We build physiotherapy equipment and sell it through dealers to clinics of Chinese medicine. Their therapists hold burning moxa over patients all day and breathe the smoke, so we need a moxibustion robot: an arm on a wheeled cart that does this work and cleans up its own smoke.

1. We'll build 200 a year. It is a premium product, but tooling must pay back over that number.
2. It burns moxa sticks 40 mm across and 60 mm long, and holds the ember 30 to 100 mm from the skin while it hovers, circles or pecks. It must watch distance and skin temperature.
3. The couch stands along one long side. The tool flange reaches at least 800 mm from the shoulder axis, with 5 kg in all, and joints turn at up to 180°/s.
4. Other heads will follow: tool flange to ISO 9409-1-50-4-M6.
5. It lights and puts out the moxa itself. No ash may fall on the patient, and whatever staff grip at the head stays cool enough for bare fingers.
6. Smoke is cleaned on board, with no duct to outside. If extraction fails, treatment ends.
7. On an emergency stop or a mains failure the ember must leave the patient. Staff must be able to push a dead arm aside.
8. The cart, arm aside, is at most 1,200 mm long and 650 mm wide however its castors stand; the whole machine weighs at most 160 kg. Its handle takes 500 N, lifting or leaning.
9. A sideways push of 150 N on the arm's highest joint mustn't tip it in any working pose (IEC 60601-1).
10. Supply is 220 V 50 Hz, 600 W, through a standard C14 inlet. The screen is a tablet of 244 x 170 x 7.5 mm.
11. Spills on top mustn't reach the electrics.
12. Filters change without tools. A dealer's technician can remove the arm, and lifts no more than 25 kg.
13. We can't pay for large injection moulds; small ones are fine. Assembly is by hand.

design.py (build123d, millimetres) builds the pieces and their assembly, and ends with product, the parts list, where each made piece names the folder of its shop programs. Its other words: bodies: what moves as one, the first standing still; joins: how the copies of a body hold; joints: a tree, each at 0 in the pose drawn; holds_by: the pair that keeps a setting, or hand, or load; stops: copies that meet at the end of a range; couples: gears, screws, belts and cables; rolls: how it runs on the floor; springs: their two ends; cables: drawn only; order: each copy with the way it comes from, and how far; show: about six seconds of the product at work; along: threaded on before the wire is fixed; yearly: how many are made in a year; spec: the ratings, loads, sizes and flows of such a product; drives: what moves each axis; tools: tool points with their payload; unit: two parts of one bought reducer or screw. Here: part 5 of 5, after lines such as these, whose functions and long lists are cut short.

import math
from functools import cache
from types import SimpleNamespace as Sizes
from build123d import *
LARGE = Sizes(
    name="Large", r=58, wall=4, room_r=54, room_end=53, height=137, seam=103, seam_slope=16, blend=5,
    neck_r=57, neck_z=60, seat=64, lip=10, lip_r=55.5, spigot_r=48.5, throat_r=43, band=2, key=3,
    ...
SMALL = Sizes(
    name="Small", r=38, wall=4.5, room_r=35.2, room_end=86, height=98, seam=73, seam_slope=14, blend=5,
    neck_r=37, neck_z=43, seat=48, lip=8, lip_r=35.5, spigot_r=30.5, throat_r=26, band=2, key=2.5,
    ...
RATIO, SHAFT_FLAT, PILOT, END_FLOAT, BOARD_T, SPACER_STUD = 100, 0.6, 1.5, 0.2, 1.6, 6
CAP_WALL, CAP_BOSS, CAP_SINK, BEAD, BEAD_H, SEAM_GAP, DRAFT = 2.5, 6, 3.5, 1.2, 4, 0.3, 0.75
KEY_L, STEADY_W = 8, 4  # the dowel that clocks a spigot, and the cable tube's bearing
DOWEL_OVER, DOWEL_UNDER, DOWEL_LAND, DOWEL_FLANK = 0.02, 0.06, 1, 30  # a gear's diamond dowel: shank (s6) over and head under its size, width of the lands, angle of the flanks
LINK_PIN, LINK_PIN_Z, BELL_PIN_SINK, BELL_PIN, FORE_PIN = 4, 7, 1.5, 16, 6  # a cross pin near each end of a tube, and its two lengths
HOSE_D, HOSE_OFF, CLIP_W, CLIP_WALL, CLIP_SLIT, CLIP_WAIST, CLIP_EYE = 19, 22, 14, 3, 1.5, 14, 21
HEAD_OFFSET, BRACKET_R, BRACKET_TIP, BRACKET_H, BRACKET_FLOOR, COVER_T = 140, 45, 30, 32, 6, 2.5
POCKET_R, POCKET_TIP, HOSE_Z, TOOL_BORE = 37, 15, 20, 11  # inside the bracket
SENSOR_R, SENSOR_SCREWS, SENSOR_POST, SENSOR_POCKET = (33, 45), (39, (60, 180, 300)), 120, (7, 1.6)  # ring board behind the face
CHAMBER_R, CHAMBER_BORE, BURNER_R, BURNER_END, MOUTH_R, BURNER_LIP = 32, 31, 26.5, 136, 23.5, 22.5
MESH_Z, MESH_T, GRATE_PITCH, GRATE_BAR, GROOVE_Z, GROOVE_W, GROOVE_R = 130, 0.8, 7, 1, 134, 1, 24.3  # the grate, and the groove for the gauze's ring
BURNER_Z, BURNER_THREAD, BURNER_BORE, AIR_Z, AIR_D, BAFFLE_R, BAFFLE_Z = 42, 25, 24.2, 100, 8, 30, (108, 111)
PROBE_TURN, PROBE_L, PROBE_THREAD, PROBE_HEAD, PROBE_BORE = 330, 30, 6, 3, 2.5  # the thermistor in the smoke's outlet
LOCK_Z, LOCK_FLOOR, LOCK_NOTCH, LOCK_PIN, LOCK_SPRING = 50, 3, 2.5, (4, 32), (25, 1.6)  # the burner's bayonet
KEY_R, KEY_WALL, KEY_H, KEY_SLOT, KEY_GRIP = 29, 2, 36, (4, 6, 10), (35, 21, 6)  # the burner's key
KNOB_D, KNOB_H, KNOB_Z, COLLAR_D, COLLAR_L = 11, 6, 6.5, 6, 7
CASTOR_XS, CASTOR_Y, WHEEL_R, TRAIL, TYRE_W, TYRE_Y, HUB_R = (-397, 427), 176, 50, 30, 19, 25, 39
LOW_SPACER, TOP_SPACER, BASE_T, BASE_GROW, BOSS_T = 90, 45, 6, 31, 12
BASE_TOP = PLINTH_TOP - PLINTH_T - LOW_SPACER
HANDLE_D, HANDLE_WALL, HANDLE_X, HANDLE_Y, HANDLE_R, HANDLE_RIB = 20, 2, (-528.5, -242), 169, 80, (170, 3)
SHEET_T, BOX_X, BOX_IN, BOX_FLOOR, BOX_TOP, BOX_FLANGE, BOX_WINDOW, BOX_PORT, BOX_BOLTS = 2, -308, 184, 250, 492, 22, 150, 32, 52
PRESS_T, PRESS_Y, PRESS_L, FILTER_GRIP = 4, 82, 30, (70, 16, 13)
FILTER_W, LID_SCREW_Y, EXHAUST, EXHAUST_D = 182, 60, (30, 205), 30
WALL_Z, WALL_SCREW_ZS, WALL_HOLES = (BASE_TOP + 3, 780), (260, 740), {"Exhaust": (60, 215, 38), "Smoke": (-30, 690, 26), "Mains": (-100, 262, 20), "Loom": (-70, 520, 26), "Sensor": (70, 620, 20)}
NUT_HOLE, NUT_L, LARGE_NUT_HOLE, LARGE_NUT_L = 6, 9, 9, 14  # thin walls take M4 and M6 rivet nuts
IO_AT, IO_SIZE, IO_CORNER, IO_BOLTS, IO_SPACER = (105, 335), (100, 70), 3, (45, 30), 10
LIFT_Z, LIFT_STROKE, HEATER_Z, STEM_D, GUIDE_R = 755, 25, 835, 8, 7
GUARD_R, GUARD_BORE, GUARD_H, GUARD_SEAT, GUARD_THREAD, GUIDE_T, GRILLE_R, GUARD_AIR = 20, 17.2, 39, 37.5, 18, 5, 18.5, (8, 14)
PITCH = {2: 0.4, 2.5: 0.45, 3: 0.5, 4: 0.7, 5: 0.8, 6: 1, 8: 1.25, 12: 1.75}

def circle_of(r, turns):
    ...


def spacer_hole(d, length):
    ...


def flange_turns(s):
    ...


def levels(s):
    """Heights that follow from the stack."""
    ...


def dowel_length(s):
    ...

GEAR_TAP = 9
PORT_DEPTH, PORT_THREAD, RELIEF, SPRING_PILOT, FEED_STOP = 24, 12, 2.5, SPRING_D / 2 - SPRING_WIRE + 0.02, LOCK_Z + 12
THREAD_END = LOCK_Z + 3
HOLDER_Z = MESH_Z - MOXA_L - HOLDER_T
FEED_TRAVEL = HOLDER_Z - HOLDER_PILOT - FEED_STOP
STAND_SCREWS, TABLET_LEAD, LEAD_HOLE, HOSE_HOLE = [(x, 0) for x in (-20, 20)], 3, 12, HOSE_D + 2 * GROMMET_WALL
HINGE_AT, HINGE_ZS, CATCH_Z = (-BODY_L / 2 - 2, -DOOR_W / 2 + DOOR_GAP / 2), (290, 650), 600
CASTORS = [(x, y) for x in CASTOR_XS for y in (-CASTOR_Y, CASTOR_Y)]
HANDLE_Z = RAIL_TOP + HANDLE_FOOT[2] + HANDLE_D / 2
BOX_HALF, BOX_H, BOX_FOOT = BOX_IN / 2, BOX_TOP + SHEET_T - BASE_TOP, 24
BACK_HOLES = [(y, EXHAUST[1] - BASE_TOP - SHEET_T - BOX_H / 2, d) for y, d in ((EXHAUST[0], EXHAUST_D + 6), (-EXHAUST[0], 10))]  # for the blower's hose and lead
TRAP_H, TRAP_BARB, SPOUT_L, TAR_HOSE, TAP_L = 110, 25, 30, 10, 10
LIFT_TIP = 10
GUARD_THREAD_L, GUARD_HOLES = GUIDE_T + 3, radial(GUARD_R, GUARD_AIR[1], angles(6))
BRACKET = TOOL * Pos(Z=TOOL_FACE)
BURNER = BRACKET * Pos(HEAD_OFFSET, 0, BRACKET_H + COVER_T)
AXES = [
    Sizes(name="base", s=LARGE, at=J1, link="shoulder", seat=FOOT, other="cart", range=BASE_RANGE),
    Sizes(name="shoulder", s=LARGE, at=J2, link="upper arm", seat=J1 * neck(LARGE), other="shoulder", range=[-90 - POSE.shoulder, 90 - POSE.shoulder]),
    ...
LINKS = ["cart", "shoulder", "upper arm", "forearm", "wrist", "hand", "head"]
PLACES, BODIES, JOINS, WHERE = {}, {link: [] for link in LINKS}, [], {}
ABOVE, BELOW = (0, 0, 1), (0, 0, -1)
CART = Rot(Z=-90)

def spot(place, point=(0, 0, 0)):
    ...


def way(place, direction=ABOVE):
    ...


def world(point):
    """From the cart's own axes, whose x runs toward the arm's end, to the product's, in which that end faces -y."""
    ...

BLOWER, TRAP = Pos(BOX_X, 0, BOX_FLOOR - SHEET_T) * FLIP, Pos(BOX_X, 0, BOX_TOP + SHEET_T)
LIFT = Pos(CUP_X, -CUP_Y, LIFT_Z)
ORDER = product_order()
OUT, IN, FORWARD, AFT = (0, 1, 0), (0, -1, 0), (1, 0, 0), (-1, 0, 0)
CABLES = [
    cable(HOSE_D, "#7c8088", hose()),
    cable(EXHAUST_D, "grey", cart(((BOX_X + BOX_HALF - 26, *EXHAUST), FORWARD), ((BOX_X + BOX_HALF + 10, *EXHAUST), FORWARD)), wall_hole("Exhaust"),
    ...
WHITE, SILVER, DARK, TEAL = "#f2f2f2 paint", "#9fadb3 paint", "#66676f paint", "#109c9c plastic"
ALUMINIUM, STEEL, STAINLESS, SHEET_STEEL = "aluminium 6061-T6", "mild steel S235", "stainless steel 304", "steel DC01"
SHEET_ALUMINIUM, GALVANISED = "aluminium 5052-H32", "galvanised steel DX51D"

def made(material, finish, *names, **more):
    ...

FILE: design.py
def bought(name, finish, material, grams, *threads):
    return {"bought": name, "finish": finish, "material": material, "grams": grams, **({"threads": list(threads)} if threads else {})}


def thread(male, d, start, end, at=(0, 0), pitch=None):
    return {"male": male, "d": d, "pitch": pitch or PITCH[d], "from": [*at, start], "to": [*at, end]}


def bought_spacer(d, length, stud):
    return bought(f"hexagon spacer M{d:g} x {length:g}, male and female, with a {stud} mm stud", "zinc steel", "steel", round(0.014 * d * d * length),
                  thread(True, d, 0, -stud), thread(False, d, length, length - spacer_hole(d, length)))

def joint_pieces(s):
    n, g, z, size = s.name, s.grams, levels(s), s.name.lower()
    gear, motor = f"strain wave reducer size {s.gear_size}, {RATIO}:1, with crossed roller bearing", f"frameless servo motor 48 V {s.watts} W"
    brake, steady_ = f"spring-applied brake 24 V, {s.hold} N m", f"sealed ball bearing {s.steady}, {2 * s.tube_r:g} x {2 * s.steady_r:g} x {STEADY_W}"
    standard = {"gear screw": (s.screw, s.gear_screw), "flange screw": (s.screw, s.flange_screw),
                "brake screw": (s.small_screw, s.brake_screw), "board screw": (s.small_screw, 6), "end plate screw": (s.small_screw, s.plate_screw)}
    return {
        **made("aluminium A356", WHITE, f"{n} housing"), **made("PC-ABS", "#f2f2f2 plastic", f"{n} cap"), **made("steel C45", "steel", f"{n} motor shaft"),
        **made(ALUMINIUM, "aluminium", f"{n} output flange", f"{n} motor casing", f"{n} end plate"), **made(STAINLESS, "stainless steel", f"{n} cable tube"), **made("FR4", "green", f"{n} drive board"),
        **made("silicone", TEAL, f"{n} teal band", folder=f"{size}_band"), **made("silicone", "#f2f2f2 plastic", f"{n} white band", folder=f"{size}_band"),
        **{f"{n} {name}": {"bought": f"ISO4762 M{d:g}x{length}"} for name, (d, length) in standard.items()},
        f"{n} dowel": bought(f"hardened diamond locating pin {s.screw} s6 x {dowel_length(s)}, head {s.screw - DOWEL_UNDER:g}", "steel", "steel", round(0.005 * s.screw ** 2 * dowel_length(s), 1)),
        f"{n} key dowel": {"bought": f"ISO2338 {s.key:g}x{KEY_L}"},
        **{f"{n} tube bearing {part}": bought(steady_, "steel", "steel", round(s.tube_r / 4)) for part in ("inner", "outer")},
        f"{n} neck screw": {"bought": f"ISO10642 M{s.screw}x{s.neck_screw}"}, f"{n} bearing inner": {"bought": f"BEARING {s.bearing}"}, f"{n} bearing outer": {"bought": f"BEARING {s.bearing}"},
        f"{n} gear case": bought(gear, "steel", "steel", g.case), f"{n} wave generator": bought(gear, "steel", "steel", g.wave),
        f"{n} gear output": bought(gear, "steel", "steel", g.out, *[thread(False, s.screw, z.out, z.out + GEAR_TAP, at) for at in circle_of(s.out_bolts, flange_turns(s))]),
        f"{n} stator": bought(motor, "copper", "steel", g.stator), f"{n} rotor": bought(motor, "blackened steel", "steel", g.rotor),
        f"{n} brake case": bought(brake, "blackened steel", "steel", g.brake), f"{n} brake hub": bought(brake, "steel", "steel", g.hub),
        f"{n} shaft seal": bought(f"shaft seal {2 * z.end_r:g} x {2 * z.seal_r:g} x {s.hat}", "black rubber", "rubber NBR", 3),
        f"{n} motor encoder ring": bought(f"multipole magnetic encoder ring {2 * s.ring_r:g} mm, on a hub", "blackened steel", "steel", s.ring_r),
        f"{n} output encoder ring": bought(f"nonius magnetic encoder ring {2 * s.track_r:g} mm, on a hub", "blackened steel", "steel", s.track_r // 2),
        f"{n} board spacer": bought_spacer(s.small_screw, s.board_z - s.plate_end, SPACER_STUD), f"{n} cap post": bought_spacer(3, s.height - CAP_BOSS - s.ledge_z, SPACER_STUD)}


CASTOR, LIFT_UNIT = "twin-wheel castor 100 mm with wheel brake and direction lock, M12 stem, 80 kg", "linear actuator 24 V, 25 mm stroke, 60 N, self-locking"
INLET_UNIT, HINGE, TABLET_UNIT = "IEC C14 mains inlet with two-pole switch, 5 A fuse and insulating boot", "cranked hinge 50 mm, bond-on", "tablet computer 10.1 inch"
STANDARD = {
    "Cap screw": "ISO4762 M3x10", "Clip screw": "TAPPING 2.9x13", "Tool pin": "ISO2338 6x14", "Foot pin": "ISO2338 6x20", "Head button screw": "ISO7380 M3x6",
    "Nose screw": "ISO10642 M2x8", "Cover screw": "ISO10642 M2x8", "Bracket screw": "ISO4762 M6x16", "Head screw": "ISO4762 M4x40", "Knob stud": "ROD M4x22",
    "Castor nut": "ISO10511 M12", "Ballast screw": "ISO4762 M6x90", "Unit screw": "ISO4762 M4x8", "Box screw": "ISO4762 M5x8", "Earth screw": "ISO4762 M5x8",
    "Long screw": "ISO4762 M4x30", "Plate screw": "ISO4762 M8x12", "Foot screw": "ISO4762 M8x30", "Inlet screw": "ISO10642 M3x10",
    "Inlet nut": "ISO4032 M3", "Boss screw": "ISO4762 M4x20", "Stand screw": "ISO4762 M4x40", "Stand nut": "ISO10511 M4", "Cradle screw": "ISO10642 M3x8",
    "Handle screw": "ISO4762 M6x35", "Frame screw": "ISO4762 M4x12", "Tray screw": "ISO4762 M4x16", "Silencer screw": "ISO4762 M4x35",
    "Stand foot screw": "ISO4762 M3x8", "Earth nut": "ISO4032 M5", "Burner stud": "ISO2338 3x10", "Lock pin": "ISO2338 4x32"}
PIECES = {
    **joint_pieces(LARGE), **joint_pieces(SMALL), **{name: {"bought": size} for name, size in STANDARD.items()},
    **made("aluminium A356", WHITE, "Elbow"), **made("PA12", WHITE, "Upper arm clip", "Forearm clip"),
    **made(ALUMINIUM, WHITE, "Upper arm tube", "Upper arm bell", "Forearm tube", "Wrist socket"),
    **made(ALUMINIUM, "#dcdcdc paint", "Head bracket", "Bracket cover", "Head shell"), **made(ALUMINIUM, "aluminium", "Arm foot", "Tool flange", "Head back", "Moxa holder", "Burner cap"),
    **made("beech", "beech", "Head nose", "Rear ring", "Head knob"), **made("FR4", "green", "Sensor board", "IO board"),
    **made(STAINLESS, "stainless steel", "Smoke chamber", "Feed spring", "Lock spring", "Ash mesh", "Igniter guide", "Igniter guard", "Igniter grille", "Burner key"),
    **made(STAINLESS, "#6e2014 paint", "Burner"), **made(STAINLESS, "#45454c paint", "Ignition cup", "Ash cup"), **made("silicone", "#45454c plastic", "Cup rim", "Key grip", "Snuffer"),
    **made("ABS V0", SILVER, "Plinth", "Top cap"), **made("ABS V0", "#f4f4f4 plastic", "Shell", "Shell boss", "Shell stay", "Seam strip", "Hatch", "Hatch frame"),
    **made(SHEET_STEEL, WHITE, "Door"), **made(SHEET_ALUMINIUM, DARK, "Deck"), **made(SHEET_ALUMINIUM, "#747b84 paint", "Cradle"),
    **made(ALUMINIUM, "#747b84 paint", "Stand foot", "Stand arm", "Cradle lug"),
    **made(STEEL, "dark grey paint", "Base plate", "Post", "Long rail", "Cross rail", "Ballast", "Arm plate", "Handle bar", "Handle foot", "Handle rib"),
    **made(SHEET_STEEL, "light grey paint", "Box side", "Box back", "Box end", "Box top", "Filter shelf", "Filter lid"), **made("foam", "black rubber", "Lid gasket", "Filter seal"),
    **made("rubber EPDM", "black rubber", "Foot seal"),
    "Deck sealant": bought("polyurethane sealant, dark grey", "#66676f plastic", "rubber", 18), "Deck drain": bought("countersunk drain spigot for 8 mm hose, bond-in", DARK, "stainless steel", 5),
    "Drain clip": bought("clip for a 10 mm hose, bond-on", "white plastic", "PA6", 2),
    **made(GALVANISED, "zinc steel", "Partition", "Lift bracket"), **made(SHEET_ALUMINIUM, "aluminium", "Electrical tray"), **made(STEEL, "light grey paint", "Filter clamp"),
    "Hatch screw": {"bought": "ISO10642 M3x10", "finish": WHITE}, "Door stud": {"bought": "STUD M5x10", "finish": WHITE}, "Deck stud": {"bought": "STUD M5x10", "finish": DARK},
    "Top screw": {"bought": "ISO10642 M4x16", "finish": DARK},
    "Bell pin": {"bought": f"ISO2338 {LINK_PIN}x{BELL_PIN}", "finish": WHITE}, "Forearm pin": {"bought": f"ISO2338 {LINK_PIN}x{FORE_PIN}", "finish": WHITE},
    "Large rivet nut": bought("rivet nut M6 with a flush head, for a 9 mm hole", "zinc steel", "steel", 3.5, thread(False, 6, -3, -LARGE_NUT_L)),
    "Rivet nut": bought("rivet nut M4 with a flush head, for a 6 mm hole", "zinc steel", "steel", 1.2, thread(False, 4, -3, -NUT_L)),
    "Stand shim": bought("shim DIN 988 4 x 8 x 0.3", "steel", "steel", 0.1),
    **{f"{name} hose clamp": bought(f"ear clamp for a {d} mm hose", "stainless steel", "stainless steel", round(d / 8)) for name, d in (("Smoke", HOSE_D), ("Exhaust", EXHAUST_D))},
    "Low spacer": bought_spacer(4, LOW_SPACER, 6), "Top spacer": bought_spacer(4, TOP_SPACER, 8), "Tray spacer": bought_spacer(3, IO_SPACER, 6),
    **{f"{name} grommet": bought(f"rubber grommet for a {d} mm hole", "black rubber", "rubber EPDM", round(d / 8)) for name, (*_, d) in {**WALL_HOLES, "Lead": [LEAD_HOLE], "Hose": [HOSE_HOLE], "Blower": BACK_HOLES[1]}.items()},
    "Earth lock washer": bought("toothed lock washer 5.3 mm", "zinc steel", "steel", 0.4), "Earth lug": bought("earth ring terminal M5", "brass", "brass", 1),
    "Thumb screw": bought("knurled thumb screw DIN 464 M4 x 12", "zinc steel", "steel", 9, thread(True, 4, 0, -12)),
    "Clamp screw": bought(f"knurled thumb screw DIN 464 M6 x {PRESS_L}", "zinc steel", "steel", 32, thread(True, 6, 0, -PRESS_L)),
    "Castor stem": bought(CASTOR, "zinc steel", "steel", 90, thread(True, 12, BASE_TOP - BASE_T, BASE_TOP - BASE_T + 22)),
    "Castor fork": bought(CASTOR, "#f0f0f0 plastic", "PA6", 420), "Castor wheels": bought(CASTOR, "#f0f0f0 plastic", "PA6", 240), "Castor tyre": bought(CASTOR, "#626b78 plastic", "TPU", 65),
    "Carbon filter": bought("activated carbon cassette 182 x 182 x 110, 1.8 kg of pellets", "black plastic", "ABS", 2200),
    "Fine filter": bought("H13 filter cassette 182 x 182 x 50", "white plastic", "ABS", 450), "Tar pad": bought("G4 filter pad in a frame, 182 x 182 x 20", "light grey plastic", "ABS", 120),
    "Blower": bought("brushless centrifugal blower 24 V 70 W, 3000 Pa, with tacho and flange gasket", "black plastic", "aluminium", 950),
    "Tar trap": bought("tar and ash trap with 15 mm barb, roofed standpipe, drain cock for 8 mm hose, pressure nipple and flange gasket", "stainless steel", "stainless steel", 380),
    "Silencer": bought("lined exhaust silencer for 26 mm hose", "black plastic", "PP", 90), "Fan": bought("fan 80 mm, 24 V 2 W", "black plastic", "PBT", 85),
    "Arm supply": bought("power supply 220 V to 48 V, 800 W, with decoupling diode", "aluminium", "aluminium", 1700), "Auxiliary supply": bought("DC converter 48 V to 24 V, 350 W", "aluminium", "aluminium", 800),
    "Battery": bought("LiFePO4 backup battery 48 V 2.5 Ah, 40 A, with a charger on its own input, decoupled output, fused second output 24 V 0.7 A that takes 5 mA at rest, isolating breaker, protection board, thermistor, half-charge contact and mains-fail contact", "dark grey paint", "aluminium", 1900),
    "Controller": bought("fanless robot controller 24 V 30 W, with CAN and USB", "dark grey paint", "aluminium", 1400),
    "Safety relay": bought("two-channel safety relay 24 V, 6 A, two contacts undelayed and two delayed 1.5 s, with monitored manual reset and feedback loop", "yellow plastic", "PA6", 220),
    **dict.fromkeys(("Contactor", "Second contactor", "Battery relay"), bought("DC contactor 48 V 40 A, coil 24 V, with mirror contact", "light grey plastic", "PA6", 400)),
    "Precharge resistor": bought("aluminium-clad resistor 22 ohm 25 W", "aluminium", "aluminium", 15), "Precharge timer": bought("on-delay timer relay 24 V, 8 A, set to 0.3 s", "light grey plastic", "PA6", 60),
    "Suction sensor": bought("pressure transmitter 0 to -3000 Pa, 24 V, output 0 to 10 V", "light grey plastic", "PA6", 50),
    "Brake resistor": bought("braking resistor with chopper, 54 V 100 W", "aluminium", "aluminium", 220), "Mains filter": bought("mains filter 250 V 6 A", "zinc steel", "steel", 180),
    "Fuse block": bought("blade fuse block 58 V, seven ways: 15 A, 10 A, 10 A, 3 A, 2 A, 1 A, one spare", "black plastic", "PA6", 90),
    "Mains inlet": bought(INLET_UNIT, "black plastic", "PA6", 35), "Mains rocker": bought(INLET_UNIT, "#e02020 plastic", "PC", 2),
    "Stop button": bought("emergency stop button 22 mm, two contacts", "#c41e24 plastic", "PA6", 45, thread(True, 22, 0, -12, pitch=1)),
    "Stop button nut": bought("panel nut M22 x 1", "black plastic", "PA6", 2, thread(False, 22, 0, 6, pitch=1)),
    "Deck button": bought("lit push button 19 mm, 24 V 3 A, two change-over contacts", "#5cb8b8 plastic", "stainless steel", 18, thread(True, 19, 0, -12, pitch=1)),
    "Deck button nut": bought("panel nut M19 x 1", "zinc steel", "steel", 3, thread(False, 19, 0, 3, pitch=1)),
    "Lift case": bought(LIFT_UNIT, "black plastic", "aluminium", 70), "Lift rod": bought(LIFT_UNIT, "steel", "steel", 15, thread(True, 5, LIFT_TIP, LIFT_TIP + 7)),
    "Igniter": bought("ceramic igniter 24 V 70 W on a stem, with thermal cut-out and plug-in lead", "light grey plastic", "stainless steel", 40, thread(False, 5, LIFT_Z + LIFT_TIP - HEATER_Z, LIFT_Z + LIFT_TIP - HEATER_Z + 9)),
    "Hinge fixed leaf": bought(HINGE, WHITE, "stainless steel", 14), "Hinge moving leaf": bought(HINGE, WHITE, "stainless steel", 12),
    "Door catch": bought("magnetic door catch 40 N, bond-on", "white plastic", "ABS", 20), "Door pull": bought("recessed snap-in pull 94 x 62", "#d8d8d8 plastic", "ABS", 28),
    "Tablet": bought(TABLET_UNIT, "#50525a paint", "aluminium", 420), "Tablet glass": bought(TABLET_UNIT, "black plastic", "glass", 70),
    "Smoke elbow": bought("swivel hose elbow M16 x 1.5 for 15 mm bore", "aluminium", "aluminium", 25, thread(True, 16, 0, PORT_THREAD - 2, pitch=1.5)),
    "Lamp lens": bought("green dichroic glass 6 x 1 mm, clear at 940 nm", "#14501e plastic", "glass", 0.1),
    "Sensor window": bought("germanium wedge window 5 mm, 10 degrees, coated for 8 to 14 um", "black plastic", "glass", 0.1),
    "Skin thermometer": bought("thermopile infrared sensor in a TO-46 can with lens, 12 degree field, I2C, 3.3 V", "steel", "steel", 0.3),
    "Sensor spacer": {**bought_spacer(3, SENSOR_POST, 6), "finish": "aluminium", "material": "aluminium", "grams": 8},
    "Knob collar": bought(f"spacer sleeve 4.2 x {COLLAR_D} x {COLLAR_L}", "aluminium", "aluminium", 0.3),
    "Ember gauze": bought("woven wire gauze disc 46.6 mm with a crimped rim, openings 1 mm, wire 0.25 mm", "#e2702c paint", "stainless steel", 2),
    "Gauze ring": {**bought("flat wire snap ring for a 47 mm bore, 1.8 x 0.9", "blackened steel", "stainless steel", 2), "flexible": True},
    "Smoke probe": bought(f"thermistor probe 10k, M3, sheath 1.6 x {PROBE_L}, to 250 C, with lead", "stainless steel", "stainless steel", 1.1, thread(True, 3, 0, -PROBE_THREAD)),
    "Key clip": bought(f"pipe clip {2 * KEY_R} mm, bond-on", "white plastic", "PA6", 8),
    "Cup switch": bought("inductive proximity switch 24 V, block type, 5 mm range", "black plastic", "PBT", 20),
    "Lead bush": bought("slit silicone cable bush for a 2.5 mm lead", "black rubber", "silicone", 0.8), "Moxa stick": bought("moxa stick 40 x 60", "#ee7236 plastic", "mugwort", 35),
    "Tablet seat": bought("silicone edge channel 14 x 8, 90 long", "black rubber", "silicone", 7),
    "Tablet pad": bought("self-adhesive magnet pad 80 x 36 with a rubber face, 30 N", "black rubber", "steel", 20), "Tablet plate": bought("self-adhesive steel plate 80 x 36 x 0.5", "#50525a paint", "steel", 11),
    "Power plug": bought("XT30PW socket with its keyed plug, 2 poles, 15 A, 30 A peak", "yellow plastic", "PA6", 3),
    "Large phase plug": bought("MR30PW socket with its keyed plug, 3 poles, 15 A, 30 A peak", "yellow plastic", "PA6", 4),
    "Wrist plug": bought("Pico-Lock 2.0 socket with its keyed plug, 2 poles, 6.5 A", "black plastic", "PA6", 0.3),
    "Small phase plug": bought("Pico-Lock 2.0 socket with its keyed plug, 4 poles, 5.5 A", "black plastic", "PA6", 0.5),
    "Signal plug": bought("JST GH side-entry socket with its keyed plug, 4 poles, 1 A", "white plastic", "PA6", 0.3),
    "Brake plug": bought("JST GH side-entry socket with its keyed plug, 2 poles, 1 A", "white plastic", "PA6", 0.2),
    "Probe plug": bought("JST GH top-entry socket with its keyed plug, 2 poles, 1 A", "white plastic", "PA6", 0.2),
    "Head plug": bought("JST GH top-entry socket with its keyed plug, 4 poles, 1 A", "white plastic", "PA6", 0.3),
}
PIECES["Burner cap"]["threads"] = [thread(True, 2 * BURNER_THREAD, BURNER_Z + RELIEF, LOCK_Z, pitch=1.5)]
PIECES["Burner"]["threads"] = [thread(False, 2 * BURNER_THREAD, BURNER_Z, THREAD_END, pitch=1.5)]
PIECES["Igniter guide"]["threads"] = [thread(True, 2 * GUARD_THREAD, 0, GUIDE_T, pitch=1.5)]
PIECES["Igniter guard"]["threads"] = [thread(False, 2 * GUARD_THREAD, 0, GUARD_THREAD_L, pitch=1.5)]


CLEAR_OF = {"flange": {"after": {"wrist 1": 47, "wrist 2": 59}}}  # the offset head swings all round once the wrist points it away from the forearm


def arm_joints(axis):
    """The axis and its motor's rotor. J1 and J2 turn their own housings; the others turn the link on their flange.

    But for J1's, the ranges are the arm's own; the controller keeps it off the deck, and winds the hose half a turn at most round J6.
    J2's barrel passes 27 mm over the deck's rim, enough for a finger but not for a hand. J1 carries no weight, so on the cart it is held to 20 N m (120 N at the rim), and backs off when it meets something.
    """
    on, moves = sorted((axis.link, axis.other), key=LINKS.index)
    line = {"type": "hinge", "at": spot(CART * axis.at), "axis": way(CART * axis.at)}
    return [{"name": axis.name, "on": on, "moves": moves, **line, "range": axis.range, **CLEAR_OF.get(axis.name, {})}, {"name": axis.name + " rotor", "on": axis.link, "moves": axis.name + " rotor", **line}]


def castor_joints(k, x, y):
    return [{"name": f"swivel {k}", "type": "hinge", "on": "cart", "moves": f"castor {k}", "at": world((x, y, 105)), "axis": ABOVE},
            {"name": f"wheels {k}", "type": "hinge", "on": f"castor {k}", "moves": f"wheels {k}", "at": world((x + TRAIL, y, WHEEL_R)), "axis": world(OUT)}]


def treat(base, shoulder, elbow, flange=-13):
    """A pose in which the head points straight down."""
    return {"base": base, "shoulder": shoulder, "elbow": elbow, "wrist 1": 56.5 + shoulder + elbow, "wrist 2": 59, "flange": flange}


OVER_CUP, IN_CUP = treat(-42.6, 0.7, -38.9, 150), treat(-42.6, -9.5, -46.7, 150)

product = {
    "name": "Moxibustion therapy robot",
    "yearly": 200,
    "pieces": PIECES,
    "bodies": BODIES,
    "joins": JOINS,
    "joints": [*[joint for axis in AXES for joint in arm_joints(axis)], *[joint for k, at in enumerate(CASTORS, 1) for joint in castor_joints(k, *at)],
               {"name": "igniter lift", "type": "slide", "on": "cart", "moves": "igniter", "at": spot(CART * LIFT), "axis": ABOVE, "range": [0, LIFT_STROKE]},
               {"name": "moxa feed", "type": "slide", "on": "head", "moves": "moxa", "at": spot(CART * BURNER, (0, 0, HOLDER_Z)), "axis": way(CART * BURNER, BELOW), "range": [0, FEED_TRAVEL]},
               {"name": "door", "type": "hinge", "on": "cart", "moves": "door", "at": world((*HINGE_AT, HINGE_ZS[0])), "axis": ABOVE, "range": [0, 180], "holds_by": ["Door catch-1", "Door-1"]}],
    "stops": [{"joint": "door", "at": 0, "between": ["Door-1", "Door catch-1"]}, {"joint": "moxa feed", "at": 0, "between": ["Moxa stick-1", "Ash mesh-1"]},
              {"joint": "moxa feed", "at": FEED_TRAVEL, "between": ["Moxa holder-1", "Burner cap-1"]}],
    "springs": [{"copy": "Feed spring-1", "from": ["head", spot(CART * BURNER, (0, 0, LOCK_Z))], "to": ["moxa", spot(CART * BURNER, (0, 0, HOLDER_Z))]}],
    "couples": [{"follows": a.name + " rotor", "drive": a.name, "ratio": RATIO if LINKS.index(a.link) > LINKS.index(a.other) else -RATIO, "between": a.wave + a.output, "unit": True} for a in AXES],
    "drives": [*[{"joint": a.name, "by": a.stator + a.rotor, "rated": a.s.rated, "peak": a.s.peak, "speed": 180, "brake": True} for a in AXES],
               {"joint": "igniter lift", "by": ["Lift case-1", "Lift rod-1"], "rated": 40, "peak": 60, "speed": 10, "brake": True}],
    "tools": [{"on": "Tool flange-1", "at": spot(CART * BRACKET), "payload_kg": 3}],  # besides the 2 kg head, of 5 kg in all
    "rolls": {"along": world(FORWARD), "wheels": [[f"wheels {k}", f"Castor tyre-{2 * k}"] for k in range(1, 5)]},
    "cables": CABLES,
    "order": ORDER,
    "show": [{"move": treat(0, -10, -10), "seconds": 0.8}, {"move": OVER_CUP, "seconds": 1},
             {"move": {**IN_CUP, "igniter lift": LIFT_STROKE}, "seconds": 0.6}, {"move": {**OVER_CUP, "igniter lift": 0}, "seconds": 0.5},
             {"move": treat(-14, -38, -18, 25), "seconds": 1.1}, {"move": treat(14, -38, -18, -50), "seconds": 0.8}, {"move": treat(0, -24, -2), "seconds": 0.6},
             {"move": treat(0, -32, -8), "seconds": 0.4}, {"move": {a.name: 0 for a in AXES}, "seconds": 1.2}],
    "spec": {"grams": 120000, "volts": 220, "watts": 600, "hot": {"Burner-1": 180, "Burner cap-1": 80, "Smoke chamber-1": 70, "Igniter-1": 700}, "mates": [["Tool flange-1", "PCD 50"]],
             "loads": [{"on": "Handle bar-1", "newtons": 500, "way": ABOVE, "at": world((HANDLE_X[0], 0, HANDLE_Z))}],
             "flows": [{"of": "air", "bar": 0.03, "in": spot(CART * BURNER, ((BURNER_R + CHAMBER_BORE) / 2, 0, MESH_Z)), "out": spot(CART * BRACKET, (HEAD_OFFSET - 32, 0, HOSE_Z))},
                       {"of": "air", "bar": 0.03, "in": spot(CART * TRAP, (0, 0, TRAP_H - 3)), "out": world((BOX_X + BOX_HALF - 13, *EXHAUST))}]},
}
